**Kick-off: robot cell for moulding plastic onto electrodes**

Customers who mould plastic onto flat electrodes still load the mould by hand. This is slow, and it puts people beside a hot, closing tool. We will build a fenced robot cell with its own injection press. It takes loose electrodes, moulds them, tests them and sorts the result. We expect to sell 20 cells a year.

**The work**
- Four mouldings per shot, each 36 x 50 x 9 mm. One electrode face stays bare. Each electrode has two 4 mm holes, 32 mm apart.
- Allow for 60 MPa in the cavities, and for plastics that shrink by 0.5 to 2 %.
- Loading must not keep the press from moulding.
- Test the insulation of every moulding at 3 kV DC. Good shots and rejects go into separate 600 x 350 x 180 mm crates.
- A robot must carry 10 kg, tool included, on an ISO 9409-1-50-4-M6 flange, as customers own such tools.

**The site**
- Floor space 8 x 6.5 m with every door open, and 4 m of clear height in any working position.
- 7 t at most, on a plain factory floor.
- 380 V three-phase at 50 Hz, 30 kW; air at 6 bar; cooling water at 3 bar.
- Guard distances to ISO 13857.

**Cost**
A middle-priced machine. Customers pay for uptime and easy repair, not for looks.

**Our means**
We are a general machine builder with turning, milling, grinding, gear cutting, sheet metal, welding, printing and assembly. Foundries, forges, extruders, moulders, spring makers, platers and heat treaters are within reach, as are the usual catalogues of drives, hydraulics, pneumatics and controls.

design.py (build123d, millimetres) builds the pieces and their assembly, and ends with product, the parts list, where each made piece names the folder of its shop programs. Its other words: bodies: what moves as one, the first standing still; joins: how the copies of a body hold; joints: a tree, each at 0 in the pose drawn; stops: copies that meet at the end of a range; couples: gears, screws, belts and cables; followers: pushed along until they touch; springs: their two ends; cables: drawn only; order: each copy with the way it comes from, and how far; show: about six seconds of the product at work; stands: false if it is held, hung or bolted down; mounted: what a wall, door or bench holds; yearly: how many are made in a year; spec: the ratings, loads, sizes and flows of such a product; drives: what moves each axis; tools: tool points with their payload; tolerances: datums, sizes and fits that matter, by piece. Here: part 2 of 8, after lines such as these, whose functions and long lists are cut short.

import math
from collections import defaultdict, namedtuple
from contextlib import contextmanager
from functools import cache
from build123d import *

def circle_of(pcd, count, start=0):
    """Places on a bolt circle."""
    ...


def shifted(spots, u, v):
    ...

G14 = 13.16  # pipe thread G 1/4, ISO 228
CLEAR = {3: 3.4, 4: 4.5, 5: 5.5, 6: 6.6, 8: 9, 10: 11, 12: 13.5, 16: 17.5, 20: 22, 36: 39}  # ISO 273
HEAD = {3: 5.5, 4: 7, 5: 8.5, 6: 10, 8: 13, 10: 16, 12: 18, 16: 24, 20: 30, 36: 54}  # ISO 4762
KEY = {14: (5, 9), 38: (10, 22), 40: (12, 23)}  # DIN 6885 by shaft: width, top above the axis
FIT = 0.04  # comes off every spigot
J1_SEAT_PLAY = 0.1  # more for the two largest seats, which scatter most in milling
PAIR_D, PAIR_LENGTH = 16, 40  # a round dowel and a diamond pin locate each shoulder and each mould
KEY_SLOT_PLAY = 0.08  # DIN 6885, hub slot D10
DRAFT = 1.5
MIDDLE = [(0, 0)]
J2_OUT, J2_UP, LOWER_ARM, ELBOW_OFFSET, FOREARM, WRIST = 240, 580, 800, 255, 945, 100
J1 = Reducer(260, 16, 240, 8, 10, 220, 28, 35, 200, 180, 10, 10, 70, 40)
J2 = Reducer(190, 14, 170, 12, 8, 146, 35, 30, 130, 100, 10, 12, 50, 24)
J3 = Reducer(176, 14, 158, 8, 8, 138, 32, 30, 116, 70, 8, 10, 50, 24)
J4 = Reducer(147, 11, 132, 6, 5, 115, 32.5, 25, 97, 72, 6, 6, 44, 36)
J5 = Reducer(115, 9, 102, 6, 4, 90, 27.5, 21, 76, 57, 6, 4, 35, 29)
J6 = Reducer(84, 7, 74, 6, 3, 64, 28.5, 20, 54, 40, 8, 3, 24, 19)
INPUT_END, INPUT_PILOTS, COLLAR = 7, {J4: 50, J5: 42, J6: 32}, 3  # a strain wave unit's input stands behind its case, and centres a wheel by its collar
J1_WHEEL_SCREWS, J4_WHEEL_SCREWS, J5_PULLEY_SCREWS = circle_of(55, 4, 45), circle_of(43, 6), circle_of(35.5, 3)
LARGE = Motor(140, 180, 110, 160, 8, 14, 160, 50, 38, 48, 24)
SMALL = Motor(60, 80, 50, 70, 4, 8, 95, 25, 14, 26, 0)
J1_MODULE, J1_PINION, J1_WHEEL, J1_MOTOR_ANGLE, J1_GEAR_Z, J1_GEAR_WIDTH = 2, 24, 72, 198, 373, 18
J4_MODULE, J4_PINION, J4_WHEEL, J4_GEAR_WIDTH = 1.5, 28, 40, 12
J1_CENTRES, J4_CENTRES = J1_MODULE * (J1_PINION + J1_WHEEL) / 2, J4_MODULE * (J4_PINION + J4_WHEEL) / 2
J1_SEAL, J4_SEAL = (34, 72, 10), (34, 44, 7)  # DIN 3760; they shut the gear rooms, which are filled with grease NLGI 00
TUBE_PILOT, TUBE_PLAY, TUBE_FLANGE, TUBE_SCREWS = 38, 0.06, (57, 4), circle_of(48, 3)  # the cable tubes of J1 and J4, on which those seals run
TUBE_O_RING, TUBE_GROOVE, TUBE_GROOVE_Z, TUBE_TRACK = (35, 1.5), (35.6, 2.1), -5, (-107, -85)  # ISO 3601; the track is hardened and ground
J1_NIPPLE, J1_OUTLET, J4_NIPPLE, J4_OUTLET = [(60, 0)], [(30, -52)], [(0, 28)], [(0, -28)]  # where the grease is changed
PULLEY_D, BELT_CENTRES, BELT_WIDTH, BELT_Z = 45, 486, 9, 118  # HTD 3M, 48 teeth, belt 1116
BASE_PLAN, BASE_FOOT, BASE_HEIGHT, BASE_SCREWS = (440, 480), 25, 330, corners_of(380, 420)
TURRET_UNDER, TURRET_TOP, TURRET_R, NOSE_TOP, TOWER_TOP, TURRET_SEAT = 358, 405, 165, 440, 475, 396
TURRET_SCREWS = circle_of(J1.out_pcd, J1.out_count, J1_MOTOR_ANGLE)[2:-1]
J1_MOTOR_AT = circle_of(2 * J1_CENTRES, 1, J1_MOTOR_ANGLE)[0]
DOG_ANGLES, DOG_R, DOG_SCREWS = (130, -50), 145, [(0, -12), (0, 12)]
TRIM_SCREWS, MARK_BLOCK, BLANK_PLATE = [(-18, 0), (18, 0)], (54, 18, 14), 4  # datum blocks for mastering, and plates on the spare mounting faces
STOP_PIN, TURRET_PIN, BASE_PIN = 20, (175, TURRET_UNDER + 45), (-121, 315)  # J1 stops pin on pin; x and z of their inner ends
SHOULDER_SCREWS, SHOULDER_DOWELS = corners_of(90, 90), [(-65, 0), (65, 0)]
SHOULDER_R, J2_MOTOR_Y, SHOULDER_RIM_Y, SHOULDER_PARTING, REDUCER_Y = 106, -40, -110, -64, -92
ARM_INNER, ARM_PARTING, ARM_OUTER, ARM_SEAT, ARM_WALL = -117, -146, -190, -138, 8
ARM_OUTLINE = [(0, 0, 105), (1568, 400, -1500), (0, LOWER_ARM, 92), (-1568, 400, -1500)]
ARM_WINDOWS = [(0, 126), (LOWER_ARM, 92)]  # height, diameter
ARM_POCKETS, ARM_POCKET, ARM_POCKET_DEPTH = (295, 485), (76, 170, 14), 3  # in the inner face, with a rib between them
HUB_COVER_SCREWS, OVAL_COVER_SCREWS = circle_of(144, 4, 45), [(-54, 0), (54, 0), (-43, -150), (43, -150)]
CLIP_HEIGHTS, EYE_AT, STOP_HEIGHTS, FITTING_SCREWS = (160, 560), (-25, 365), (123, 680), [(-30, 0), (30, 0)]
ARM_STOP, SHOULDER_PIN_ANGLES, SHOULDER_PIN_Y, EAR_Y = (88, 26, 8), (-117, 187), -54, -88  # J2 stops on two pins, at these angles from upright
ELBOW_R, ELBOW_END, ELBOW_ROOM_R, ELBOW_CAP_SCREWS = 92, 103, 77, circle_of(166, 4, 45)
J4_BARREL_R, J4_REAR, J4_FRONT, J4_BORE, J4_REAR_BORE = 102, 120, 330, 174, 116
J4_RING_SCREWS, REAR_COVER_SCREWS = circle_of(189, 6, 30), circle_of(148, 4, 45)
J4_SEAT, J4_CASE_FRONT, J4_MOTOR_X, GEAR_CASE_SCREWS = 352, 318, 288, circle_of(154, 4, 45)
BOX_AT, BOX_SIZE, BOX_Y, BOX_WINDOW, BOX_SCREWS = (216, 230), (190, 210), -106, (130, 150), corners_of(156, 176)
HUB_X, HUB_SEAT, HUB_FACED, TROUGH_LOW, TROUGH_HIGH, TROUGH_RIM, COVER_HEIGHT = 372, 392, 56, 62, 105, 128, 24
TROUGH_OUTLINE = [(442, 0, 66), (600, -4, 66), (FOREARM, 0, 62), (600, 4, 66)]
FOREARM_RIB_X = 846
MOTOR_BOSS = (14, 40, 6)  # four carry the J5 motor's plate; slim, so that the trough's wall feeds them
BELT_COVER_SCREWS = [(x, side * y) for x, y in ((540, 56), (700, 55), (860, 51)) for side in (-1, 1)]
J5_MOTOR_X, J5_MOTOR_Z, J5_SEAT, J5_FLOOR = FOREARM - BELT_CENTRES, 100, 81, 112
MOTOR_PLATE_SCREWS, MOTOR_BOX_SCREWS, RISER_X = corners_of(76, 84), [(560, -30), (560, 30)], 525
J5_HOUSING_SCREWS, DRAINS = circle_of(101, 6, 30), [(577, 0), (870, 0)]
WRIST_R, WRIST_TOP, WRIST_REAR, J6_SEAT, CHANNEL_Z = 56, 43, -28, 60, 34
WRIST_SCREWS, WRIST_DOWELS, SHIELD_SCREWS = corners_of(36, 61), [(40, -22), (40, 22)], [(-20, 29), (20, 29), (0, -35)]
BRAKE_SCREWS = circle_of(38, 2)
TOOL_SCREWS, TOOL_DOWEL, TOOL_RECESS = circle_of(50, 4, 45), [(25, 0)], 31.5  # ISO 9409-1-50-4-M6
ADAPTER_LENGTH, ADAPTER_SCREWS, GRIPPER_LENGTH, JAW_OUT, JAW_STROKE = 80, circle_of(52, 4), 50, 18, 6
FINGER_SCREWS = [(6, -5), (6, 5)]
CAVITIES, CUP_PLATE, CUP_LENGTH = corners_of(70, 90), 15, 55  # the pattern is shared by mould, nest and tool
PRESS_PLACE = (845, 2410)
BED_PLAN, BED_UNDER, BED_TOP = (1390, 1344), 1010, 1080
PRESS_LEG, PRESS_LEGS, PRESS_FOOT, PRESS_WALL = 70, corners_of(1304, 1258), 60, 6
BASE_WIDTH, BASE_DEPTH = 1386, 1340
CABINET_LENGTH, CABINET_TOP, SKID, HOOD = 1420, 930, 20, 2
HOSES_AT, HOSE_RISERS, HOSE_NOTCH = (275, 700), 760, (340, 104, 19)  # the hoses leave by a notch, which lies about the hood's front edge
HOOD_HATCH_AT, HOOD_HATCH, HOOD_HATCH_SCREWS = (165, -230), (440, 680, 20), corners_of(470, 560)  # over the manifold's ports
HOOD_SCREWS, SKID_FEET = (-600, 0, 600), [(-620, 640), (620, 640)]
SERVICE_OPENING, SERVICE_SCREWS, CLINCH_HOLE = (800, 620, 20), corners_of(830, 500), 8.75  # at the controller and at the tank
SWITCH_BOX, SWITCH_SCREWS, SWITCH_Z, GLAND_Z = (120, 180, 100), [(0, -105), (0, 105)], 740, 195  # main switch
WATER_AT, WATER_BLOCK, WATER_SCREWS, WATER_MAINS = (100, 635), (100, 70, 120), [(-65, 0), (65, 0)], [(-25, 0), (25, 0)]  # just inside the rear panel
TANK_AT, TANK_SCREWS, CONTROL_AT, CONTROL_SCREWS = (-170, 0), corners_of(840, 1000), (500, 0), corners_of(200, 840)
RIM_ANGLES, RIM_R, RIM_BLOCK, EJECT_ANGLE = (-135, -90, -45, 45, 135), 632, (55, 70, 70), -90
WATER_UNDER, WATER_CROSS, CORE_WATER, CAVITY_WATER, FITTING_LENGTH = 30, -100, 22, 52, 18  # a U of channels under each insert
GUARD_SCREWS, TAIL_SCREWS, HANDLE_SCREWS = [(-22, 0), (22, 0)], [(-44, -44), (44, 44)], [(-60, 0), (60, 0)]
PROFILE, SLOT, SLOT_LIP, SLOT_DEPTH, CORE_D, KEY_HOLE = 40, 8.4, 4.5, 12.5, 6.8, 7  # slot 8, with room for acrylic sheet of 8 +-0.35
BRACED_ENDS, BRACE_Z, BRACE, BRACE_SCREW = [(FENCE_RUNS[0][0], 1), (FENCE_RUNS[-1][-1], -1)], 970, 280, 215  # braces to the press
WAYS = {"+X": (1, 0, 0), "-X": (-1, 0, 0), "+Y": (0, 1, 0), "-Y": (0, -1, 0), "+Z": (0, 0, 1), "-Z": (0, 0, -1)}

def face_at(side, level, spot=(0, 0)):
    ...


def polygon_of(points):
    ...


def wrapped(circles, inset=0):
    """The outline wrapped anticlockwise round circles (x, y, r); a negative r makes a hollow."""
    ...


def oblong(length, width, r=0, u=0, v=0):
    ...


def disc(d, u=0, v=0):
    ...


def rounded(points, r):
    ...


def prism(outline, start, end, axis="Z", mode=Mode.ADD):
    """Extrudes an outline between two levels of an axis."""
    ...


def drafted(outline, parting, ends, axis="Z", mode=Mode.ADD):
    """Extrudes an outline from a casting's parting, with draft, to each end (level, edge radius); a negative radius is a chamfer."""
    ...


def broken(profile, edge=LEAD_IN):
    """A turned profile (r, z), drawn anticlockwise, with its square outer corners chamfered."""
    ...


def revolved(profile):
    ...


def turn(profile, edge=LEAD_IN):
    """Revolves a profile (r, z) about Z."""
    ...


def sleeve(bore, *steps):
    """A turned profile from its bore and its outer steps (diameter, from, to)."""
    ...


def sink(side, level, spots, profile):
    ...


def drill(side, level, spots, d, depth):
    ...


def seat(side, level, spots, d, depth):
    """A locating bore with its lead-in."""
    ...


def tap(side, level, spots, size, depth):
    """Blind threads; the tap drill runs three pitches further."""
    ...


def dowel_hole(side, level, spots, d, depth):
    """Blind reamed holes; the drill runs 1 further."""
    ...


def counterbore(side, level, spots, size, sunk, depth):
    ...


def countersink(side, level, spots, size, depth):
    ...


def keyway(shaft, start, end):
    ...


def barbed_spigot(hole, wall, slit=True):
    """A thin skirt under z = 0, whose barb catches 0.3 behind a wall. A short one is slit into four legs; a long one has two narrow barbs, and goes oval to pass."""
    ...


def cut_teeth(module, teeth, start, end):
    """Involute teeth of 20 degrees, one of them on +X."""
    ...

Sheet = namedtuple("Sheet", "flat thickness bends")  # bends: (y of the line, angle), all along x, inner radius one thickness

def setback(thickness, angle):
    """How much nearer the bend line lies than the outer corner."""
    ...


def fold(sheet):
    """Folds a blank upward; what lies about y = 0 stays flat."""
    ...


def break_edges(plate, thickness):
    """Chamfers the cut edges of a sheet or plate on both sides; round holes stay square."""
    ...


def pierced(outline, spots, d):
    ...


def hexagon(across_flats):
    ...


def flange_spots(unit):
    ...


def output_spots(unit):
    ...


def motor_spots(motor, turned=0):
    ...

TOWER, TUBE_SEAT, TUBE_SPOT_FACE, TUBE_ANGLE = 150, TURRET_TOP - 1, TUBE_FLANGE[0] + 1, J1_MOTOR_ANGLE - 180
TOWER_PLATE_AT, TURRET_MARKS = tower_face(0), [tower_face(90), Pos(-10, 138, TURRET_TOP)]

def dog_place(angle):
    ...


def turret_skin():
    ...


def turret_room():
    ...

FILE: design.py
def make_turret():
    with BuildPart() as turret:
        add(turret_skin())
        add(turret_room(), mode=Mode.SUBTRACT)
        seat("-Z", TURRET_UNDER, MIDDLE, J1.out_d + J1_SEAT_PLAY, BASE_HEIGHT + J1.out_z - TURRET_UNDER)
        drill("-Z", TURRET_UNDER, MIDDLE, 158, 36)  # room for the centre wheel
        seat("+Z", TOWER_TOP, [J1_MOTOR_AT], LARGE.pilot, 5)
        drill("+Z", TOWER_TOP, [J1_MOTOR_AT], 56, TOWER_TOP - J1_GEAR_Z + 3)
        tap("+Z", TOWER_TOP, shifted(motor_spots(LARGE, J1_MOTOR_ANGLE), *J1_MOTOR_AT), LARGE.screw, 18)
        drill("+Z", TOWER_TOP, MIDDLE, TUBE_SPOT_FACE, TOWER_TOP - TUBE_SEAT)
        seat("+Z", TUBE_SEAT, MIDDLE, TUBE_PILOT, 11)
        with Locations(Rot(0, 0, TUBE_ANGLE)):
            drill("+Z", TUBE_SEAT, TUBE_SCREWS, 4, 11)
        with Locations(TOWER_PLATE_AT, *TURRET_MARKS):
            tap("+Z", 0, TRIM_SCREWS, 4, 9)
        counterbore("+Z", TURRET_TOP, TURRET_SCREWS, J1.out_screw, TURRET_TOP - TURRET_SEAT, 42)
        counterbore("-Z", TURRET_UNDER, shifted(SHOULDER_SCREWS, J2_OUT, 0), 12, 20, NOSE_TOP - TURRET_UNDER)
        dowel_hole("+Z", NOSE_TOP, shifted(SHOULDER_DOWELS, J2_OUT, 0), PAIR_D, PAIR_LENGTH / 2 + 1)
        dowel_hole("-Z", TURRET_UNDER, [(TURRET_PIN[0], 0)], STOP_PIN, TURRET_PIN[1] - TURRET_UNDER)
        drill("+Z", TURRET_TOP, J1_NIPPLE + J1_OUTLET, 6, 12)
        for angle in DOG_ANGLES:
            drill("+Z", TURRET_TOP, circle_of(2 * DOG_R + 24, 1, angle), 74, 2)
            tap("+Z", TURRET_TOP - 2, [tuple((dog_place(angle) * Pos(*spot)).position)[:2] for spot in DOG_SCREWS], 8, 16)
    return turret.part


def make_turret_dog():
    with BuildPart() as dog:
        prism(oblong(66, 46, 8, 19), 0, 28)
        counterbore("+Z", 28, DOG_SCREWS, 8, 11, 28)
    return dog.part


def make_datum_block():
    length, width, height = MARK_BLOCK
    with BuildPart() as block:
        prism(oblong(length, width, 3), 0, height)
        counterbore("+Z", height, TRIM_SCREWS, 4, 5, height)
    return block.part


def blank_plate(length, width):
    with BuildPart() as plate:
        prism(oblong(length, width, 4), 0, BLANK_PLATE)
        drill("+Z", BLANK_PLATE, TRIM_SCREWS, CLEAR[4], BLANK_PLATE)
    return plate.part


def make_tower_plate():
    return blank_plate(76, 62)


def make_pad_plate():
    return blank_plate(82, 26)


def cable_tube_profile():
    (root, width), pilot, track = TUBE_GROOVE, TUBE_PILOT - TUBE_PLAY, J1_SEAL[0] / 2
    low, high = TUBE_GROOVE_Z - width / 2, TUBE_GROOVE_Z + width / 2
    head = sleeve(30, (pilot, -10, low), (root, low, high), (pilot, high, 0), (TUBE_FLANGE[0], 0, TUBE_FLANGE[1]))
    return [(15, -110), (track - 1, -110), (track, TUBE_TRACK[0]), (track, -10), *head[1:]]


def make_cable_tube():
    """The centre pipe of a gear room: centred by its pilot, sealed by an O-ring and screwed down."""
    with BuildPart() as tube:
        turn(cable_tube_profile(), 0.3)
        drill("+Z", TUBE_FLANGE[1], TUBE_SCREWS, CLEAR[4], TUBE_FLANGE[1])
    return tube.part


ARM_TUBE_D, ARM_TUBE_HOLE, J5_TUBE_D, J6_TUBE_D = 22, 34, 25, 6  # guide tubes keep the leads off the fast hollow shafts
TUBE_BUSH, FLANGE_BUSH = sleeve(ARM_TUBE_D + 0.1, (40, -2, 0), (ARM_TUBE_HOLE - FIT, 0, 17)), sleeve(J6_TUBE_D + 0.05, (14 - FIT, 0, 14))


def guide_tube(d, wall, length):
    with BuildPart() as tube:
        turn(sleeve(d - 2 * wall, (d, 0, length)), 0)
    return tube.part


def make_tube_bush():
    with BuildPart() as bush:
        turn(TUBE_BUSH)
    return bush.part


def make_flange_bush():
    with BuildPart() as bush:
        turn(FLANGE_BUSH, 0)
    return bush.part


def make_j2_guide_tube():
    return guide_tube(ARM_TUBE_D, 1, 274)


def make_j3_guide_tube():
    return guide_tube(ARM_TUBE_D, 1, 218)


def make_j5_guide_tube():
    return guide_tube(J5_TUBE_D, 1.5, 86)


def make_j6_guide_tube():
    return guide_tube(J6_TUBE_D, 0.5, 155)


def tip_r(module, teeth):
    return module * (teeth + 2) / 2


J1_WHEEL_BLANK = [(J1.shaft / 2, 0), (tip_r(J1_MODULE, J1_WHEEL), 0), (tip_r(J1_MODULE, J1_WHEEL), J1_GEAR_WIDTH), (J1.bore / 2, J1_GEAR_WIDTH), (J1.bore / 2, 3), (J1.shaft / 2, 3)]
J1_PINION_LENGTH, J1_PINION_FLOOR, J1_SET_Z = TOWER_TOP - J1_GEAR_Z - 5, 52, 80
J1_KEY_SLOT, J1_SLOT_FLOOR = (KEY[LARGE.shaft][0] + KEY_SLOT_PLAY, 56, 4.5, 0, 78), 16
J1_PINION_BLANK = [(0, 0), (tip_r(J1_MODULE, J1_PINION), 0), (tip_r(J1_MODULE, J1_PINION), J1_GEAR_WIDTH), (18, J1_GEAR_WIDTH), (18, 38), (26.5, 46),
                   (26.5, J1_PINION_LENGTH), (LARGE.shaft / 2, J1_PINION_LENGTH), (LARGE.shaft / 2, J1_PINION_FLOOR), (0, J1_PINION_FLOOR)]


def make_j1_wheel():
    with BuildPart() as wheel:
        turn(J1_WHEEL_BLANK)
        counterbore("+Z", J1_GEAR_WIDTH, J1_WHEEL_SCREWS, 6, 7, J1_GEAR_WIDTH)
        cut_teeth(J1_MODULE, J1_WHEEL, 0, J1_GEAR_WIDTH)
    return wheel.part


def make_j1_pinion():
    with BuildPart() as pinion:
        turn(J1_PINION_BLANK)
        prism(oblong(*J1_KEY_SLOT), J1_SLOT_FLOOR, 30, "X", Mode.SUBTRACT)
        drill("+Y", 27, [(0, J1_SET_Z)], 6, 13)
        cut_teeth(J1_MODULE, J1_PINION, 0, J1_GEAR_WIDTH)
    return pinion.part


SHOULDER_FOOT = NOSE_TOP - J2_UP


def shoulder_pins(side):
    """side is -1 for a shoulder that is turned half round."""
    return [(side * x, z) for angle in SHOULDER_PIN_ANGLES for z, x in circle_of(2 * STOP_HEIGHTS[0], 1, angle)]


@cache
def shoulder_skin():
    with BuildPart() as skin:
        drafted(disc(2 * SHOULDER_R), SHOULDER_PARTING, [(J2_MOTOR_Y, 8), (SHOULDER_RIM_Y, 3)], "Y")
        drafted(wrapped([(0, 0, 96), (-62, SHOULDER_FOOT + 18, 14), (62, SHOULDER_FOOT + 18, 14)]), SHOULDER_PARTING, [(-49, 4), (-84, 4)], "Y")
        drafted(oblong(166, 44, 3, 0, SHOULDER_FOOT + 16.5), SHOULDER_PARTING, [(64, 0), (EAR_Y, 0)], "Y")
        drafted(wrapped([(*shoulder_pins(side)[0], 22) for side in (1, -1)]), SHOULDER_PARTING, [(-44, 4), (EAR_Y, 4)], "Y")
    return skin.part


def make_shoulder():
    """Fits the turret either way round, which puts the lower arm to the right or the left."""
    with BuildPart() as shoulder:
        add(shoulder_skin())
        prism(oblong(200, 200), SHOULDER_FOOT - 10, SHOULDER_FOOT, mode=Mode.SUBTRACT)
        drill("-Y", SHOULDER_RIM_Y, MIDDLE, J2.od + 2, REDUCER_Y - SHOULDER_RIM_Y)
        seat("-Y", REDUCER_Y, MIDDLE, J2.body, J2.depth + 1)
        seat("+Y", J2_MOTOR_Y, MIDDLE, LARGE.pilot, 20)
        tap("-Y", REDUCER_Y, flange_spots(J2), J2.screw, 18)
        tap("+Y", J2_MOTOR_Y, motor_spots(LARGE), LARGE.screw, 18)
        tap("-Z", SHOULDER_FOOT, SHOULDER_SCREWS, 12, 21)
        dowel_hole("-Z", SHOULDER_FOOT, SHOULDER_DOWELS, PAIR_D, PAIR_LENGTH / 2 + 1)
        dowel_hole("-Y", EAR_Y, shoulder_pins(1) + shoulder_pins(-1), STOP_PIN, SHOULDER_PIN_Y - EAR_Y)
    return shoulder.part


# ================================================================ arm: lower arm
@cache
def lower_arm_skin():
    with BuildPart() as skin:
        drafted(wrapped(ARM_OUTLINE), ARM_PARTING, [(ARM_INNER, 12), (ARM_OUTER, -20)], "Y")
        for height in ARM_POCKETS:
            drafted(oblong(*ARM_POCKET, v=height), ARM_INNER, [(ARM_INNER - ARM_POCKET_DEPTH, 2)], "Y", Mode.SUBTRACT)
    return skin.part


@cache
def lower_arm_room():
    with BuildPart() as room:
        drafted(wrapped(ARM_OUTLINE, ARM_WALL + 2), ARM_PARTING, [(ARM_INNER - ARM_WALL - 2, 5), (ARM_OUTER + ARM_WALL + 2, -15)], "Y")
        for height, d in ((0, 156), (LOWER_ARM, 136)):  # thick floors under the reducers' screws
            drafted(disc(d, 0, height), ARM_INNER, [(ARM_SEAT - 2, 4)], "Y", Mode.SUBTRACT)
    return room.part


def make_lower_arm():
    wall = ARM_WALL + 3
    with BuildPart() as arm:
        add(lower_arm_skin())
        add(lower_arm_room(), mode=Mode.SUBTRACT)
        for unit, (height, window) in zip((J2, J3), ARM_WINDOWS):
            seat("+Y", ARM_INNER, [(0, height)], unit.out_d, ARM_INNER - REDUCER_Y + unit.out_z)
            seat("-Y", ARM_SEAT - 2, [(0, height)], ARM_TUBE_HOLE, 25)
            drill("-Y", ARM_OUTER, [(0, height)], window, wall)
            counterbore("-Y", ARM_SEAT - 2, shifted(output_spots(unit), 0, height), unit.out_screw, 2, 20)
        drill("-Y", ARM_OUTER, HUB_COVER_SCREWS + shifted(OVAL_COVER_SCREWS, 0, LOWER_ARM), 4, wall)
        drill("-Y", ARM_OUTER, [(x, z) for x, _ in FITTING_SCREWS for z in CLIP_HEIGHTS] + [(EYE_AT[0], EYE_AT[1] + z) for z, _ in FITTING_SCREWS], 6, wall)
        drill("+Y", ARM_INNER, [(x, z) for x, _ in FITTING_SCREWS for z in STOP_HEIGHTS], 8, wall)
    return arm.part


def make_hub_cover():
    with BuildPart() as cover:
        prism(disc(160), 0, 4)
        drill("+Z", 4, HUB_COVER_SCREWS, CLEAR[4], 4)
    return cover.part


def make_oval_cover():
    outline = [(0, -170, 50), (0, 0, 62)]
    with BuildPart() as cover:
        prism(wrapped(outline), 0, 4)
        drafted(wrapped(outline, 14), 4, [(22, 12)])
        drafted(wrapped(outline, 17), 0, [(19, 9)], mode=Mode.SUBTRACT)
        drill("+Z", 4, OVAL_COVER_SCREWS, CLEAR[4], 4)
    return cover.part


def make_hose_clip():
    with BuildPart() as clip:
        prism(rounded([(-40, 0), (40, 0), (40, 58), (24, 72), (24, 90), (-24, 90), (-24, 72), (-40, 58)], 3), -13, 13, "Y")
        drill("+Y", 13, [(0, 38)], 42, 26)
        prism(oblong(18, 40, v=90), -13, 13, "Y", Mode.SUBTRACT)
        sink("+Z", 90, FITTING_SCREWS, sleeve(0, (CLEAR[6], -90, -80), (13, -80, 0)))
    return clip.part


def make_hose_eye():
    with BuildPart() as eye:
        prism(oblong(78, 18, 4), 0, 10)
        prism(wrapped([(-19, 7, 4), (19, 7, 4), (0, 40, 19)]), -6, 6, "Y")
        drill("+Y", 6, [(0, 38)], 22, 12)
        drill("+Z", 10, FITTING_SCREWS, CLEAR[6], 10)
    return eye.part


def make_arm_stop():
    with BuildPart() as stop:
        prism(oblong(*ARM_STOP), 0, 25)
        counterbore("+Z", 25, FITTING_SCREWS, 8, 8, 25)
    return stop.part


# ================================================================ arm: elbow
J4_AXIS = [(0, ELBOW_OFFSET)]
WEB_Y, GUARD_FIXINGS, PAD_X, PAD_TOP = -60, [(150, 62), (250, 100)], 165, ELBOW_OFFSET + J4_BARREL_R + 2
FORK_AT = Pos(182, 0, BOX_AT[1] + BOX_SIZE[1] / 2 + 3) * Rot(DRAFT, 0, 0) * Pos(0, BOX_Y + 18, 0)  # on the drafted top of the side box
SIGHT_X, SIGHT_AT, SIGHT_HOLE, SIGHT_COVER = -86, (20, 0), 22, (70, 62, 32)  # a cover on the back of the barrel
SIGHT_FLAT = (SIGHT_COVER[0] + 2, 100, 10, *SIGHT_AT)


@cache
def elbow_skin():
    with BuildPart() as skin:
        add(face_at("+X", 0, *J4_AXIS) * revolved([(0, J4_REAR), (84, J4_REAR), (J4_BARREL_R, J4_REAR + 8), (J4_BARREL_R, J4_FRONT), (0, J4_FRONT)]))
        fillet(skin.edges().filter_by(GeomType.CIRCLE).sort_by(Axis.X)[1], 10)
        drafted(disc(2 * ELBOW_R), 0, [(REDUCER_Y, 0), (ELBOW_END, 0)], "Y")
        drafted(wrapped([(0, 0, 86), (298, 100, 24), (298, 200, 24), (150, 152, 24)]), 0, [(WEB_Y, 10), (62, 10)], "Y")
        drafted(oblong(BOX_SIZE[0] + 4, BOX_SIZE[1] + 6, 14, BOX_AT[0] + 3, BOX_AT[1]), 0, [(BOX_Y, 0)], "Y")
        drafted(oblong(28, 30, 2, PAD_X, PAD_TOP - 12), 0, [(-42, 0), (42, 0)], "Y")
    return skin.part


@cache
def elbow_room():
    with BuildPart() as room:
        prism(disc(182, *J4_AXIS[0]), J4_REAR + 18, J4_FRONT - 22, "X")
        fillet(room.edges().filter_by(GeomType.CIRCLE), 6)
        prism(disc(J4_REAR_BORE, *J4_AXIS[0]), J4_REAR, J4_REAR + 30, "X")
        prism(disc(2 * ELBOW_ROOM_R), REDUCER_Y + 28, ELBOW_END, "Y")
        drafted(wrapped([(0, 0, 74), (286, 106, 14), (286, 200, 14), (156, 156, 14)]), 0, [(WEB_Y + 10, 5), (52, 5)], "Y")
        drafted(oblong(152, 62, 8, 222, 176), 0, [(WEB_Y + 10, 5), (52, 5)], "Y")
        drafted(oblong(BOX_SIZE[0] - 26, BOX_SIZE[1] - 16, 10, BOX_AT[0] + 5, BOX_AT[1]), -14, [(BOX_Y + 10, 4)], "Y")
        prism(oblong(*BOX_WINDOW, 15, *BOX_AT), BOX_Y, BOX_Y + 20, "Y")
    return room.part


def make_elbow():
    with BuildPart() as elbow:
        add(elbow_skin())
        add(elbow_room(), mode=Mode.SUBTRACT)
        seat("-Y", REDUCER_Y, MIDDLE, J3.body, 30)
        tap("-Y", REDUCER_Y, flange_spots(J3), J3.screw, 18)
        tap("+Y", ELBOW_END, ELBOW_CAP_SCREWS, 4, 9)
        seat("+X", J4_FRONT, J4_AXIS, J4_BORE, 26)
        tap("+X", J4_FRONT, shifted(J4_RING_SCREWS, *J4_AXIS[0]), 6, 13)
        tap("-X", J4_REAR, shifted(REAR_COVER_SCREWS, *J4_AXIS[0]), 4, 9)
        drill("-Y", BOX_Y, shifted(BOX_SCREWS, *BOX_AT), 4, 11)
        drill("-Y", WEB_Y, GUARD_FIXINGS, 6, 11)
        prism(oblong(40, 100, u=PAD_X), PAD_TOP, PAD_TOP + 5, mode=Mode.SUBTRACT)
        tap("+Z", PAD_TOP, [(PAD_X, y) for y, _ in TRIM_SCREWS], 4, 9)
        with Locations(FORK_AT):
            drill("+Z", 0, TRIM_SCREWS, 4, 12)
        prism(oblong(*SIGHT_FLAT), SIGHT_X - 10, SIGHT_X, "X", Mode.SUBTRACT)
        drill("-X", SIGHT_X, [SIGHT_AT], SIGHT_HOLE, 12)
        drill("-X", SIGHT_X, shifted(TRIM_SCREWS, *SIGHT_AT), 4, 12)
    return elbow.part


def make_hose_fork():
    with BuildPart() as fork:
        prism(oblong(50, 14, 3), 0, 4)
        prism(rounded([(-12, 0), (12, 0), (12, 10), (25, 18), (25, 44), (-25, 44), (-25, 18), (-12, 10)], 2), -13, -5, "Y")
        prism(oblong(28, 60, 13, v=46), -13, -5, "Y", Mode.SUBTRACT)
        drill("+Z", 4, TRIM_SCREWS, CLEAR[4], 4)
    return fork.part


def make_sight_cover():
    length, width, height = SIGHT_COVER
    with BuildPart() as cover:
        drafted(oblong(length, width, 8), 0, [(height, 4)])
        drafted(oblong(length - 6, width - 6, 5), 0, [(height - 3, 2)], mode=Mode.SUBTRACT)
        for spot in TRIM_SCREWS:
            prism(disc(13, *spot), 0, height)
        counterbore("+Z", height, TRIM_SCREWS, 4, height - 8, height)
    return cover.part


def make_elbow_cap():
    with BuildPart() as cap:
        prism(disc(178), 0, 4)
        drafted(disc(156), 4, [(26, 10)])
        drafted(disc(150), 0, [(23, 7)], mode=Mode.SUBTRACT)
        drill("+Z", 4, ELBOW_CAP_SCREWS, CLEAR[4], 4)
    return cap.part


def make_elbow_striker():
    with BuildPart() as striker:
        prism(rounded([(112, 0), (240, 76), (305, 84), (305, 118), (92, 118)], 6), 0, 20)
        countersink("+Z", 20, GUARD_FIXINGS, 6, 20)
    return striker.part


def make_side_cover():
    with BuildPart() as cover:
        prism(oblong(BOX_SIZE[0] - 8, BOX_SIZE[1] - 2, 10), 0, 4)
        drill("+Z", 4, BOX_SCREWS, CLEAR[4], 4)
        prism(oblong(84, 74, 8), 0, 4, mode=Mode.SUBTRACT)
    return cover.part


def make_service_lid():
    with BuildPart() as lid:
        prism(oblong(104, 94, 8), 0, 4)
        chamfer(lid.faces().sort_by(Axis.Z)[-1].edges(), 1.5)
        for axis, edge in (("Y", 41.85), ("X", 36.85)):  # a sprung barb on each side
            for s in (-1, 1):
                prism(polygon_of([(s * (edge + u), z) for u, z in ((-1.2, -6.5), (-0.3, -6.5), (0.6, -4.6), (0.6, -4.2), (0, -4.2), (0, 0), (-1.2, 0))]), -12, 12, axis)
    return lid.part


REAR_COVER_LENGTH, JUNCTION_FIXINGS = 96, [(0, 30), (30, 10)]


def make_rear_cover():
    with BuildPart() as cover:
        prism(disc(162), -4, 0)
        drafted(disc(136), -4, [(-REAR_COVER_LENGTH, 14)])
        drafted(disc(130), 0, [(4 - REAR_COVER_LENGTH, 8)], mode=Mode.SUBTRACT)
        drill("+Z", 0, REAR_COVER_SCREWS, CLEAR[4], 4)
        drill("-Z", -REAR_COVER_LENGTH, JUNCTION_FIXINGS, CLEAR[4], 4)
    return cover.part


def make_harness_junction():
    with BuildPart() as block:
        turn(sleeve(0, (100, 0, 10), (114, 10, 24)))
        drill("-Z", 0, JUNCTION_FIXINGS, 4, 10)
    return block.part


J4_RING = sleeve(J4.body, (J4_BORE - 0.2, J4_CASE_FRONT - J4_FRONT, 0), (2 * J4_BARREL_R + 2, 0, J4_SEAT - J4_FRONT))


def make_j4_ring():
    top = J4_SEAT - J4_FRONT
    with BuildPart() as ring:
        turn(J4_RING)
        counterbore("+Z", top, J4_RING_SCREWS, 6, 8, top)
        tap("+Z", top, flange_spots(J4), J4.screw, 11)
        tap("-Z", J4_CASE_FRONT - J4_FRONT, GEAR_CASE_SCREWS, 5, 12)
    return ring.part


GEAR_CASE_DEPTH, GEAR_CASE_WALL = J4_CASE_FRONT - J4_MOTOR_X, 8.5
GEAR_CASE = [(J4_SEAL[1] / 2, 0), (86, 0), (86, GEAR_CASE_DEPTH), ((J4.body - FIT) / 2, GEAR_CASE_DEPTH), ((J4.body - FIT) / 2, GEAR_CASE_DEPTH + 1.2), (34, GEAR_CASE_DEPTH + 1.2),
             (34, GEAR_CASE_WALL), (18, GEAR_CASE_WALL), (18, J4_SEAL[2]), (J4_SEAL[1] / 2, J4_SEAL[2])]


def make_j4_gear_case():
    with BuildPart() as case:
        turn(GEAR_CASE)
        drill("-Z", 0, [(-J4_CENTRES, 0)], SMALL.pilot, GEAR_CASE_DEPTH + 2)
        drill("-Z", 0, GEAR_CASE_SCREWS, CLEAR[5], GEAR_CASE_DEPTH)
        drill("-Z", 0, J4_NIPPLE + J4_OUTLET, 6, GEAR_CASE_WALL)
        tap("-Z", 0, shifted(motor_spots(SMALL), -J4_CENTRES, 0), SMALL.screw, 7)
    return case.part


J4_WHEEL_BLANK = [(J4.bore / 2, 0), (tip_r(J4_MODULE, J4_WHEEL), 0), (tip_r(J4_MODULE, J4_WHEEL), J4_GEAR_WIDTH), (27.5, J4_GEAR_WIDTH), (27.5, J4_GEAR_WIDTH + COLLAR),
                  (INPUT_PILOTS[J4] / 2, J4_GEAR_WIDTH + COLLAR), (INPUT_PILOTS[J4] / 2, J4_GEAR_WIDTH), (J4.bore / 2, J4_GEAR_WIDTH)]
J4_PINION_BLANK = sleeve(SMALL.shaft, (30, -8, 0), (2 * tip_r(J4_MODULE, J4_PINION), 0, J4_GEAR_WIDTH))


def make_j4_wheel():
    with BuildPart() as wheel:
        turn(J4_WHEEL_BLANK)
        drill("-Z", 0, J4_WHEEL_SCREWS, CLEAR[3], J4_GEAR_WIDTH)
        cut_teeth(J4_MODULE, J4_WHEEL, 0, J4_GEAR_WIDTH)
    return wheel.part


def make_j4_pinion():
    with BuildPart() as pinion:
        turn(J4_PINION_BLANK)
        keyway(SMALL.shaft, -8, J4_GEAR_WIDTH)
        drill("+X", 15, [(0, -4)], 4, 7)
        cut_teeth(J4_MODULE, J4_PINION, 0, J4_GEAR_WIDTH)
    return pinion.part


# ================================================================ arm: forearm
HUB_R, HUB_FLARE, HUB_TAPER = 58, 1.32, 1  # the angles at which the hub's sides open upward and close forward
HUB_MARK = Rot(-HUB_FLARE, 0, 0) * Pos(HUB_X, HUB_R, 0) * Rot(0, 0, -HUB_TAPER) * face_at("+Y", 0, (10, 60)).location * Rot(0, 0, 90)


def trough(inset, lift, edge):
    """The forearm's beam, deep over the motor and shallow at the wrist."""
    low, high = TROUGH_LOW + lift, TROUGH_HIGH + 1 + lift
    side = polygon_of([(300, low), (610, low), (850, high), (1100, high), (1100, 200), (300, 200)])
    with BuildPart() as beam:
        drafted(wrapped(TROUGH_OUTLINE, inset), TROUGH_RIM, [(TROUGH_LOW - 5, 0)])
        prism(side.fillet_2d(300, [v for v in side.vertices() if 600 < v.X < 900]), -100, 100, "Y", Mode.INTERSECT)
        fillet([e for e in beam.edges() if e.bounding_box().max.Z < TROUGH_RIM - 1 and
                not (e.geom_type == GeomType.LINE and e.bounding_box().size.X < 0.01)], edge)
    return beam.part


@cache
def forearm_skin():
    with BuildPart() as skin:
        add(trough(0, 0, 10))
        loft([Plane.YZ.offset(x) * wrapped([(0, 0, r), (r - 1, TROUGH_RIM + 2, 4), (1 - r, TROUGH_RIM + 2, 4)]) for x, r in ((HUB_X, HUB_R), (HUB_X + 58, HUB_R - 1))], ruled=True)
        split(bisect_by=Plane.XY.offset(TROUGH_RIM), keep=Keep.BOTTOM)
        prism(polygon_of([(HUB_SEAT + 2, -70), (440, -70), (440, TROUGH_LOW), (HUB_SEAT + 5.5, TROUGH_LOW)]), -70, 70, "Y", Mode.SUBTRACT)
        drafted(disc(120, FOREARM), TROUGH_RIM - 4, [(TROUGH_HIGH, 0)])
    return skin.part


@cache
def forearm_room():
    with BuildPart() as room:
        add(trough(6, 7, 5))
        for y in (-56, 56):  # ribs where the beam is shallowest
            prism(oblong(96, 40, 6, FOREARM_RIB_X, y), TROUGH_LOW, TROUGH_RIM, mode=Mode.SUBTRACT)
        for spot in BELT_COVER_SCREWS[:4]:
            prism(oblong(14, 26, 6, spot[0], spot[1] + math.copysign(7, spot[1])), TROUGH_LOW, TROUGH_RIM, mode=Mode.SUBTRACT)
        for x, y in MOTOR_PLATE_SCREWS:
            prism(oblong(*MOTOR_BOSS, J5_MOTOR_X + x, y + math.copysign(12, y)), TROUGH_LOW, J5_MOTOR_Z, mode=Mode.SUBTRACT)
    return room.part

def make_forearm():
    with BuildPart() as arm:
        add(forearm_skin())
        add(forearm_room(), mode=Mode.SUBTRACT)
        seat("-X", HUB_X, MIDDLE, J4.out_d, J4_SEAT + J4.out_z - HUB_X)
        prism(oblong(20, 140, u=HUB_SEAT + 10), -70, HUB_FACED, mode=Mode.SUBTRACT)
        seat("+X", HUB_SEAT, MIDDLE, TUBE_PILOT, HUB_SEAT - HUB_X)
        tap("+X", HUB_SEAT, TUBE_SCREWS, 4, 9)
        with Locations(HUB_MARK):
            tap("+Z", 0, TRIM_SCREWS, 4, 9)
        drill("+X", HUB_SEAT, output_spots(J4), CLEAR[J4.out_screw], 20)
        drill("-Z", TROUGH_LOW, [(J5_MOTOR_X, 0)], 84, 8)
        drill("-Z", TROUGH_LOW, [(RISER_X, 0)], 22, 8)
        drill("-Z", TROUGH_LOW, MOTOR_BOX_SCREWS, 4, 8)
        drill("-Z", TROUGH_LOW, DRAINS, CLEAR[8], TROUGH_RIM - TROUGH_LOW)
        seat("-Z", TROUGH_HIGH, [(FOREARM, 0)], J5.body, 10)
        counterbore("+Z", J5_FLOOR + 6, shifted(J5_HOUSING_SCREWS, FOREARM, 0), 4, 6, 14)
        tap("+Z", J5_MOTOR_Z, shifted(MOTOR_PLATE_SCREWS, J5_MOTOR_X, 0), 5, 10)
        tap("+Z", TROUGH_RIM, BELT_COVER_SCREWS, 4, 9)
    return arm.part


COVER_PLUGS, CABLE_GROOVE = [(J5_MOTOR_X, 0), (FOREARM, 0)], [(J5_MOTOR_X - 10, 0, 38), (FOREARM, 0, 30)]


@cache
def belt_cover_skin():
    with BuildPart() as cover:
        drafted(wrapped(TROUGH_OUTLINE), 0, [(COVER_HEIGHT - 6, 12)])
        drafted(wrapped(CABLE_GROOVE, -6), 10, [(COVER_HEIGHT, 5)])
    return cover.part


def make_belt_cover():
    with BuildPart() as cover:
        add(belt_cover_skin())
        drafted(wrapped(CABLE_GROOVE), 0, [(COVER_HEIGHT - 4, 3)], mode=Mode.SUBTRACT)
        counterbore("+Z", COVER_HEIGHT - 6, BELT_COVER_SCREWS, 4, 9, COVER_HEIGHT - 6)
        drill("+Z", COVER_HEIGHT, COVER_PLUGS, 32, 5)
    return cover.part


def make_cover_plug():
    with BuildPart() as plug:
        turn(sleeve(0, (48, 0, 3)), 1)
        barbed_spigot(32, 4)
    return plug.part


def make_motor_plate():
    with BuildPart() as plate:
        prism(oblong(94, 100, 12), 0, 5)
        drill("+Z", 5, MIDDLE, SMALL.pilot + 0.4, 5)
        drill("+Z", 5, motor_spots(SMALL), SMALL.screw, 5)
        with BuildSketch(), Locations(*MOTOR_PLATE_SCREWS):  # slots tension the belt
            SlotCenterToCenter(3, CLEAR[5])
        extrude(amount=5, mode=Mode.SUBTRACT)
    return plate.part


def make_motor_box():
    rear, front, bottom = HUB_SEAT + 0.5, 550, -78
    with BuildPart() as box:
        prism(oblong(front - rear, 104, 0, (front + rear) / 2), bottom, TROUGH_LOW)
        fillet([e for e in box.edges() if e.center().X > rear + 1 and e.center().Z < TROUGH_LOW - 1], 7)
        prism(oblong(24, 80, 4, front + 6), TROUGH_LOW - 4, TROUGH_LOW)
        prism(oblong(front - rear - 6, 98, 4, (front + rear) / 2), bottom + 3, TROUGH_LOW, mode=Mode.SUBTRACT)
        prism(oblong(84, 140, 30, 0, 26), rear, rear + 4, "X", Mode.SUBTRACT)
        prism(oblong(12, 110, u=rear), HUB_FACED - 1, TROUGH_LOW, mode=Mode.SUBTRACT)
        drill("+Z", TROUGH_LOW, MOTOR_BOX_SCREWS, CLEAR[4], 4)
    return box.part


def pulley_rim(low):
    return [(PULLEY_D + 6, low, BELT_Z - 1), (PULLEY_D, BELT_Z - 1, BELT_Z + BELT_WIDTH + 1), (PULLEY_D + 6, BELT_Z + BELT_WIDTH + 1, BELT_Z + BELT_WIDTH + 2.5)]


def make_motor_pulley():
    with BuildPart() as pulley:
        turn(sleeve(SMALL.shaft, (30, BELT_Z - 11, BELT_Z - 2.5), *pulley_rim(BELT_Z - 2.5)))
        keyway(SMALL.shaft, BELT_Z - 11, BELT_Z + 12)
        drill("+X", 15, [(0, BELT_Z - 7)], 4, 7)
    return pulley.part


def make_wrist_pulley():
    with BuildPart() as pulley:
        turn(sleeve(28, *pulley_rim(BELT_Z - 2.5)))
        turn(sleeve(INPUT_PILOTS[J5], (48, BELT_Z - 2.5 - COLLAR, BELT_Z - 2.5)), 0)
        counterbore("+Z", BELT_Z + BELT_WIDTH + 2.5, J5_PULLEY_SCREWS, 3, 3, 14)
    return pulley.part


def make_belt(centres, d, thickness, width):
    outline = [(0, 0, d / 2), (centres, 0, d / 2)]
    with BuildPart() as belt:
        prism(wrapped(outline, -thickness), 0, width)
        prism(wrapped(outline), 0, width, mode=Mode.SUBTRACT)
    return belt.part


# ================================================================ arm: wrist
J5_HOUSING = [(58.5, -16), (63, -16), (63, TROUGH_HIGH - J5_SEAT), (J5.body / 2, TROUGH_HIGH - J5_SEAT), (J5.body / 2, 0), (58.5, 0)]


def make_j5_housing():
    with BuildPart() as housing:
        turn(J5_HOUSING)
        tap("-Z", 0, flange_spots(J5), J5.screw, 9)
        tap("+Z", TROUGH_HIGH - J5_SEAT, J5_HOUSING_SCREWS, 4, 11)
    return housing.part


WRIST_FLANGE = [(J5_TUBE_D / 2 + 0.05, 0), (59, 0), (59, 20), (J5.out_d / 2, 20), (J5.out_d / 2, 17), (J5_TUBE_D / 2 + 0.05, 17)]


def make_wrist_flange():
    with BuildPart() as flange:
        turn(WRIST_FLANGE)
        counterbore("-Z", 0, output_spots(J5), J5.out_screw, 8, 17)
        tap("-Z", 0, WRIST_SCREWS, 5, 11)
        dowel_hole("-Z", 0, WRIST_DOWELS, 6, 7)
    return flange.part


WRIST_BODY = [(23, WRIST_REAR), (WRIST_R - 6, WRIST_REAR), (WRIST_R, WRIST_REAR + 6), (WRIST_R, J6_SEAT), (J6.body / 2, J6_SEAT),
              (J6.body / 2, 31), (25, 31), (25, -6), (23, -6)]


def make_wrist_body():
    """Z is the J6 axis, Y the J5 axis."""
    with BuildPart() as body:
        turn(WRIST_BODY)
        prism(oblong(120, 200), WRIST_TOP, WRIST_R + 1, "Y", Mode.SUBTRACT)
        counterbore("-Y", -WRIST_R, [(y, x) for x, y in WRIST_SCREWS], 5, WRIST_R - 28, WRIST_R + WRIST_TOP)
        dowel_hole("+Y", WRIST_TOP, [(y, x) for x, y in WRIST_DOWELS], 6, 7)
        tap("+Z", J6_SEAT, flange_spots(J6), J6.screw, 8)
        tap("-Z", WRIST_REAR, SHIELD_SCREWS, 4, 9)
        drill("+Y", WRIST_TOP, MIDDLE, 30, 15.5)  # cable way from J5 to the rear cap and the stator
        drill("-Z", WRIST_REAR, [(0, CHANNEL_Z)], 12.5, 20)
        drill("+Y", WRIST_TOP, [(0, -10)], 7, 22)
    return body.part


SKIRT_GAP = 0.5  # the nose ring stands clear of the wrist body, so that its screws clamp the reducer's flange
NOSE_RING = [(J6.od / 2 + 0.2, SKIRT_GAP), (60, SKIRT_GAP), (60, 12), (54, 18), (33, 18), (33, J6.flange), (J6.od / 2 + 0.2, J6.flange)]


def make_nose_ring():
    with BuildPart() as ring:
        turn(NOSE_RING)
        counterbore("+Z", 18, flange_spots(J6), J6.screw, 3, 12)
    return ring.part


J6_SHAFT = sleeve(8, (12.01, -60, -22), (16, -22, -4), (25.96, -4, 16), (28, 16, J6_SEAT - J6.depth - INPUT_END), (J6.bore - FIT, J6_SEAT - J6.depth - INPUT_END, 44))


def make_j6_shaft():
    with BuildPart() as shaft:
        turn(J6_SHAFT)
    return shaft.part


END_SHIELD = [(12, -6), (42, -6), (42, 0), (23 - FIT / 2, 0), (23 - FIT / 2, 6), (14 + FIT / 2, 6), (14 + FIT / 2, -2), (12, -2)]


def make_end_shield():
    with BuildPart() as shield:
        turn(END_SHIELD)
        drill("+Z", 0, SHIELD_SCREWS, CLEAR[4], 6)
        drill("+Z", 0, [(0, CHANNEL_Z)], 12.5, 6)
        tap("-Z", -6, BRAKE_SCREWS, 3, 6)
    return shield.part


def make_j6_brake():
    with BuildPart() as brake:
        turn(sleeve(16.3, (46, -18, 0)))
        prism(disc(31), -7.2, -3.8, mode=Mode.SUBTRACT)
        drill("+Z", 0, BRAKE_SCREWS, CLEAR[3], 18)
    return brake.part


def make_j6_brake_hub():
    with BuildPart() as hub:
        turn(sleeve(12.05, (16, -26, -7), (30, -7, -4), (16, -4, -0.5)), 0)
    return hub.part


def make_wrist_cap():
    with BuildPart() as cap:
        drafted(disc(84), 0, [(-48, 12)])
        drafted(disc(79), 0, [(-45.5, 10)], mode=Mode.SUBTRACT)
        for x, y in SHIELD_SCREWS:
            outward = Rot(0, 0, math.degrees(math.atan2(y, x)))
            prism(outward * oblong(11, 11, 1, 35), -46, 0)
            prism(outward * oblong(10, HEAD[4] + 1, u=math.hypot(x, y) + 5), -48, -36, mode=Mode.SUBTRACT)  # the screw's well opens through the rounded edge
        drafted(disc(84), 0, [(-48, 12)], mode=Mode.INTERSECT)
        counterbore("-Z", -48, SHIELD_SCREWS, 4, 41, 48)
    return cap.part


TOOL_FLANGE = [(J6.out_d / 2, -23), (31.5, -23), (31.5, 0), (TOOL_RECESS / 2, 0), (TOOL_RECESS / 2, -6), (7, -6), (7, -20), (J6.out_d / 2, -20)]


def make_tool_flange():
    with BuildPart() as flange:
        turn(TOOL_FLANGE)
        counterbore("+Z", 0, output_spots(J6), J6.out_screw, 9, 20)
        tap("+Z", 0, TOOL_SCREWS, 6, 11)
        dowel_hole("+Z", 0, TOOL_DOWEL, 6, 7)
    return flange.part


# ================================================================ tools
TOOL_ADAPTER = sleeve(9, (TOOL_RECESS - FIT, -5, 0), (66, 0, ADAPTER_LENGTH))


def make_tool_adapter():
    with BuildPart() as adapter:
        turn(TOOL_ADAPTER)
        counterbore("+Z", ADAPTER_LENGTH, TOOL_SCREWS, 6, 39, ADAPTER_LENGTH)
        tap("+Z", ADAPTER_LENGTH, ADAPTER_SCREWS, 5, 12)
        dowel_hole("-Z", 0, TOOL_DOWEL, 6, 7)
    return adapter.part


def jaw_slide(play):
    return polygon_of([(-12 - play, -14 - play), (12 + play, -14 - play), (12 + play, -7 + play), (9 + play, -7 + play), (9 + play, 4), (-9 - play, 4), (-9 - play, -7 + play), (-12 - play, -7 + play)])


def make_gripper():
    """The jaws' face is z = 0."""
    with BuildPart() as body:
        turn(sleeve(0, (76, -GRIPPER_LENGTH, 0)), 2)
        for side in (-1, 1):
            prism(jaw_slide(0.05), side * (JAW_OUT - JAW_STROKE - 11), side * (JAW_OUT + 11), "X", Mode.SUBTRACT)
        counterbore("+Z", 0, circle_of(52, 4, 45), 5, 40, GRIPPER_LENGTH)
    return body.part


def make_gripper_jaw():
    with BuildPart() as jaw:
        prism(jaw_slide(0), -11, 11, "X")
        drill("+Z", 4, FINGER_SCREWS, 4, 10)
    return jaw.part


def make_finger():
    with BuildPart() as finger:
        prism(wrapped([(-9, 1, 1), (11, 1, 1), (11, 7, 1), (2.5, 11.5, -3.5), (-5, 69, 2), (-9, 70, 1)]), -10, 10, "Y")
        drill("+Z", 8, FINGER_SCREWS, CLEAR[4], 8)
    return finger.part


def make_cup_plate():
    """Carries one electrode, or four in the pattern of the cavities, or a shot; it stays above the feeder's rim."""
    with BuildPart() as plate:
        prism(wrapped([(*spot, 12) for spot in CAVITIES]), 0, CUP_PLATE)
        counterbore("+Z", CUP_PLATE, ADAPTER_SCREWS[1::2], 5, 5, CUP_PLATE)
        tap("+Z", CUP_PLATE, CAVITIES, 5, 7)
        drill("+Z", CUP_PLATE, MIDDLE, 12, CUP_PLATE)
    return plate.part


def make_vacuum_distributor():
    with BuildPart() as block:
        turn(sleeve(0, (12, -12, 0), (24, 0, 9)))
    return block.part


def make_vacuum_cup():
    with BuildPart() as cup:
        turn([(1, -6), (2.5, -6), (2.5, 0), (6, 0), (6, 18), (3.5, 18), (3.5, CUP_LENGTH - 6), (7.5, CUP_LENGTH), (6.5, CUP_LENGTH), (1, CUP_LENGTH - 5)], 0)
    return cup.part


# ================================================================ press: base
# Bed, table, platen and the plates of moulds and injection unit are cut from plate that is bought ground on both sides.
PRESS_SKIRT = BED_UNDER - PRESS_FOOT


def make_foot(size, base, height, stud):
    """A levelling foot whose lock nut bears on z = 0."""
    with BuildPart() as foot:
        turn([(0, -height), (base / 2, -height), (base / 2, 6 - height), (size, 22 - height), (size / 2, 22 - height), (size / 2, stud), (0, stud)], 0)
        prism(hexagon(1.5 * size), -0.8 * size, 0)
    return foot.part


def make_press_leg():
    with BuildPart() as leg:
        prism(oblong(PRESS_LEG, PRESS_LEG), 0, PRESS_SKIRT)
        tap("+Z", PRESS_SKIRT, MIDDLE, 12, 44)
        tap("-Z", 0, MIDDLE, 20, 40)
    return leg.part


def press_wall(width, opening=None):
    with BuildPart() as wall:
        prism(oblong(width, PRESS_SKIRT), 0, PRESS_WALL)
        if opening:
            prism(oblong(*opening, 40, v=-60), 0, PRESS_WALL, mode=Mode.SUBTRACT)
            level = PRESS_FOOT + PRESS_SKIRT / 2 - BRACE_Z
            drill("+Z", PRESS_WALL, [(x + s * (PROFILE / 2 + BRACE_SCREW) - PRESS_PLACE[0], level) for (x, _), s in BRACED_ENDS], 6, PRESS_WALL)
        break_edges(wall, PRESS_WALL)
    return wall.part


def make_press_front_wall():
    return press_wall(BASE_WIDTH)


def make_press_side_wall():
    return press_wall(BASE_DEPTH - 2 * PRESS_WALL)


def make_press_rear_wall():
    return press_wall(BASE_WIDTH, (1140, 680))  # way for hoses, cables and hands


def make_skid():
    half = BASE_WIDTH / 2 - HOOD
    with BuildPart() as skid:
        prism(oblong(2 * half, CABINET_LENGTH), 0, SKID)
        break_edges(skid, SKID)
        drill("+Z", SKID, SKID_FEET, 20, SKID)
        drill("+Z", SKID, shifted(TANK_SCREWS, *TANK_AT) + shifted(CONTROL_SCREWS, *CONTROL_AT) + shifted(WATER_SCREWS, *WATER_AT), 10, SKID)
        drill("+Z", SKID, shifted(WATER_MAINS, *WATER_AT), 26, SKID)
        for side, level in (("+X", half), ("-X", -half)):
            tap(side, level, [(y, SKID / 2) for y in HOOD_SCREWS], 6, 14)
    return skid.part


HOOD_MIDDLE = (CABINET_TOP + PRESS_FOOT) / 2


def hood_sheet():
    line = BASE_WIDTH / 2 - setback(HOOD, 90)
    edge = line + CABINET_TOP - PRESS_FOOT - setback(HOOD, 90)
    flat = pierced(oblong(CABINET_LENGTH, 2 * edge), [(x, s * (edge - SKID / 2)) for x in HOOD_SCREWS for s in (-1, 1)], CLEAR[6])
    in_roof = [oblong(*HOSE_NOTCH, HOSES_AT[0], -CABINET_LENGTH / 2), oblong(*HOOD_HATCH, *HOOD_HATCH_AT),
               *(disc(CLINCH_HOLE, *spot) for spot in shifted(HOOD_HATCH_SCREWS, *HOOD_HATCH_AT))]
    plan, service = Plane((0, 0, 0), WAYS["-Y"], WAYS["-Z"]), HOOD_MIDDLE - PRESS_FOOT - edge
    flat = pierced(flat, shifted(SERVICE_SCREWS, 0, service), CLINCH_HOLE).cut(*(plan * hole for hole in in_roof), oblong(*SERVICE_OPENING, v=service))
    return Sheet(flat.face(), HOOD, [(line, 90), (-line, 90)])


def make_hood():
    with BuildPart() as hood:
        fold(hood_sheet())
        break_edges(hood, HOOD)
    return hood.part


def make_hood_back():
    with BuildPart() as back:
        prism(oblong(BASE_WIDTH, CABINET_TOP - PRESS_FOOT, 2 * HOOD), 0, HOOD)
        prism(oblong(*SERVICE_OPENING, TANK_AT[0]), 0, HOOD, mode=Mode.SUBTRACT)
        break_edges(back, HOOD)
        drill("+Z", HOOD, shifted(SERVICE_SCREWS, TANK_AT[0], 0) + shifted(SWITCH_SCREWS, CONTROL_AT[0], HOOD_MIDDLE - SWITCH_Z), CLINCH_HOLE, HOOD)
        drill("+Z", HOOD, [(CONTROL_AT[0], HOOD_MIDDLE - GLAND_Z)], 32.5, HOOD)
    return back.part


def make_service_panel():
    with BuildPart() as panel:
        prism(oblong(SERVICE_OPENING[0] + 60, SERVICE_OPENING[1] + 60, 10), 0, HOOD)
        with BuildSketch(), GridLocations(260, 40, 3, 8):  # air for the oil cooler and the controller
            SlotOverall(200, 10)
        extrude(amount=HOOD, mode=Mode.SUBTRACT)
        break_edges(panel, HOOD)
        drill("+Z", HOOD, SERVICE_SCREWS + HANDLE_SCREWS, CLEAR[6], HOOD)
    return panel.part


def make_clinch_nut():
    with BuildPart() as nut:
        turn(sleeve(6, (8.7, -0.9, 0), (11, 0, 4)), 0)
    return nut.part


def make_main_switch():
    width, height, depth = SWITCH_BOX
    with BuildPart() as switch:
        prism(oblong(width, height, 8), 0, depth)
        prism(oblong(36, height + 54, 6), 0, 10)
        prism(disc(66), depth, depth + 8)
        prism(oblong(14, 70, 4), depth + 8, depth + 34)
        drill("+Z", 10, SWITCH_SCREWS, CLEAR[6], 10)
    return switch.part


def make_water_block():
    length, width, height = WATER_BLOCK
    with BuildPart() as block:
        prism(oblong(length, width, 6), 0, height)
        prism(oblong(length + 56, width, 6), 0, 8)
        drill("+Z", 8, WATER_SCREWS, CLEAR[10], 8)
    return block.part


def make_water_fitting():
    with BuildPart() as fitting:
        turn(sleeve(0, (G14, -8, 0), (16, 0, FITTING_LENGTH)), 0)
        prism(hexagon(17), 0, 8)
        drill("+Z", FITTING_LENGTH, MIDDLE, 6, FITTING_LENGTH + 6)
    return fitting.part


def make_supply_gland():
    with BuildPart() as gland:
        turn(sleeve(18.2, (32, -10, 0), (42, 0, 8), (34, 8, 30)))
    return gland.part


def make_gland_nut():
    with BuildPart() as nut:
        prism(hexagon(41), 0, 7)
        drill("+Z", 7, MIDDLE, 32, 7)
    return nut.part


def make_hose_grommet():
    """Edge trim round the notch; y = 0 is the hood's front edge."""
    length, width, r = HOSE_NOTCH
    with BuildPart() as grommet:
        prism(oblong(length, width, r), -HOOD, 0)
        for z in (-HOOD - 2, 0):
            prism(oblong(length + 2, width + 2, r + 1), z, z + 2)
        prism(oblong(length - 8, width - 8, r - 4), -HOOD - 2, 2, mode=Mode.SUBTRACT)
        split(bisect_by=Plane.XZ, keep=Keep.BOTTOM)
    return grommet.part


def make_hood_hatch():
    with BuildPart() as hatch:
        prism(oblong(HOOD_HATCH[0] + 60, HOOD_HATCH[1] + 60, 10), 0, HOOD)
        break_edges(hatch, HOOD)
        drill("+Z", HOOD, HOOD_HATCH_SCREWS, CLEAR[6], HOOD)
    return hatch.part


TANK_HOLE = 12  # ISO 273 coarse for M10, as the tank's screws stand far apart
TANK_TOP, PUMP_AXIS, PUMP_SCREWS = 420, 170, [(-110, 0), (110, 0)]
ON_TANK = {"Pump motor": ((-190, 50), [(-180, 0), (180, 0)]), "Valve manifold": ((190, -220), [(0, -280), (0, 280)]), "Oil cooler": ((190, 480), [(-175, 0), (175, 0)])}
TANK_FIXINGS = [spot for place, screws in ON_TANK.values() for spot in shifted(screws, *place)]


def make_oil_tank():
    with BuildPart() as tank:
        prism(oblong(890, 1100, 20), 0, 8)
        prism(oblong(780, 1100, 20), 8, TANK_TOP)
        drill("+Z", 8, TANK_SCREWS, TANK_HOLE, 8)
        drill("+Z", TANK_TOP, TANK_FIXINGS, 10, 20)
    return tank.part


def make_pump_motor():
    with BuildPart() as motor:
        add(face_at("+Y", 0, (0, PUMP_AXIS)) * revolved(broken(sleeve(0, (330, -200, -180), (290, -180, 260), (310, 260, 380)), 6)))
        prism(oblong(300, 300), 0, 60)
        prism(oblong(390, 300, 10), 0, 8)
        prism(oblong(160, 160, 10), 300, 380)
        drill("+Z", 8, ON_TANK["Pump motor"][1], CLEAR[10], 8)
        drill("-Y", -200, shifted(PUMP_SCREWS, 0, PUMP_AXIS), 10, 19)
    return motor.part


def make_pump():
    with BuildPart() as pump:
        turn(sleeve(0, (250, 0, 8), (180, 8, 220)), 2)
        drill("+Z", 8, PUMP_SCREWS, CLEAR[10], 8)
    return pump.part


def make_valve_manifold():
    with BuildPart() as block:
        prism(oblong(140, 520), 0, 160)
        prism(oblong(140, 590), 0, 8)
        drill("+Z", 8, ON_TANK["Valve manifold"][1], CLEAR[10], 8)
        with Locations((0, 0, 190)), GridLocations(0, 64, 1, 8):  # two proportional and six directional valves
            Box(80, 48, 60)
            Cylinder(22, 210, rotation=(0, 90, 0))
        with Locations((-100, 96, 110)), GridLocations(0, 64, 1, 3):  # reducing valves
            Cylinder(18, 60, rotation=(0, 90, 0))
    return block.part


def make_oil_cooler():
    with BuildPart() as cooler:
        prism(oblong(320, 90), 0, 340)
        prism(disc(280, 0, 170), -120, 0, "Y")
        prism(oblong(380, 90), 0, 8)
        drill("+Z", 8, ON_TANK["Oil cooler"][1], CLEAR[10], 8)
    return cooler.part


def make_press_controller():
    with BuildPart() as box:
        prism(oblong(250, 880, 8), 0, 8)
        prism(oblong(250, 780, 8), 8, 700)
        drill("+Z", 8, CONTROL_SCREWS, CLEAR[10], 8)
    return box.part


def rim_spots(angle, r=RIM_R):
    return [tuple((Rot(0, 0, angle) * Pos(r, v)).position)[:2] for v in (-18, 18)]
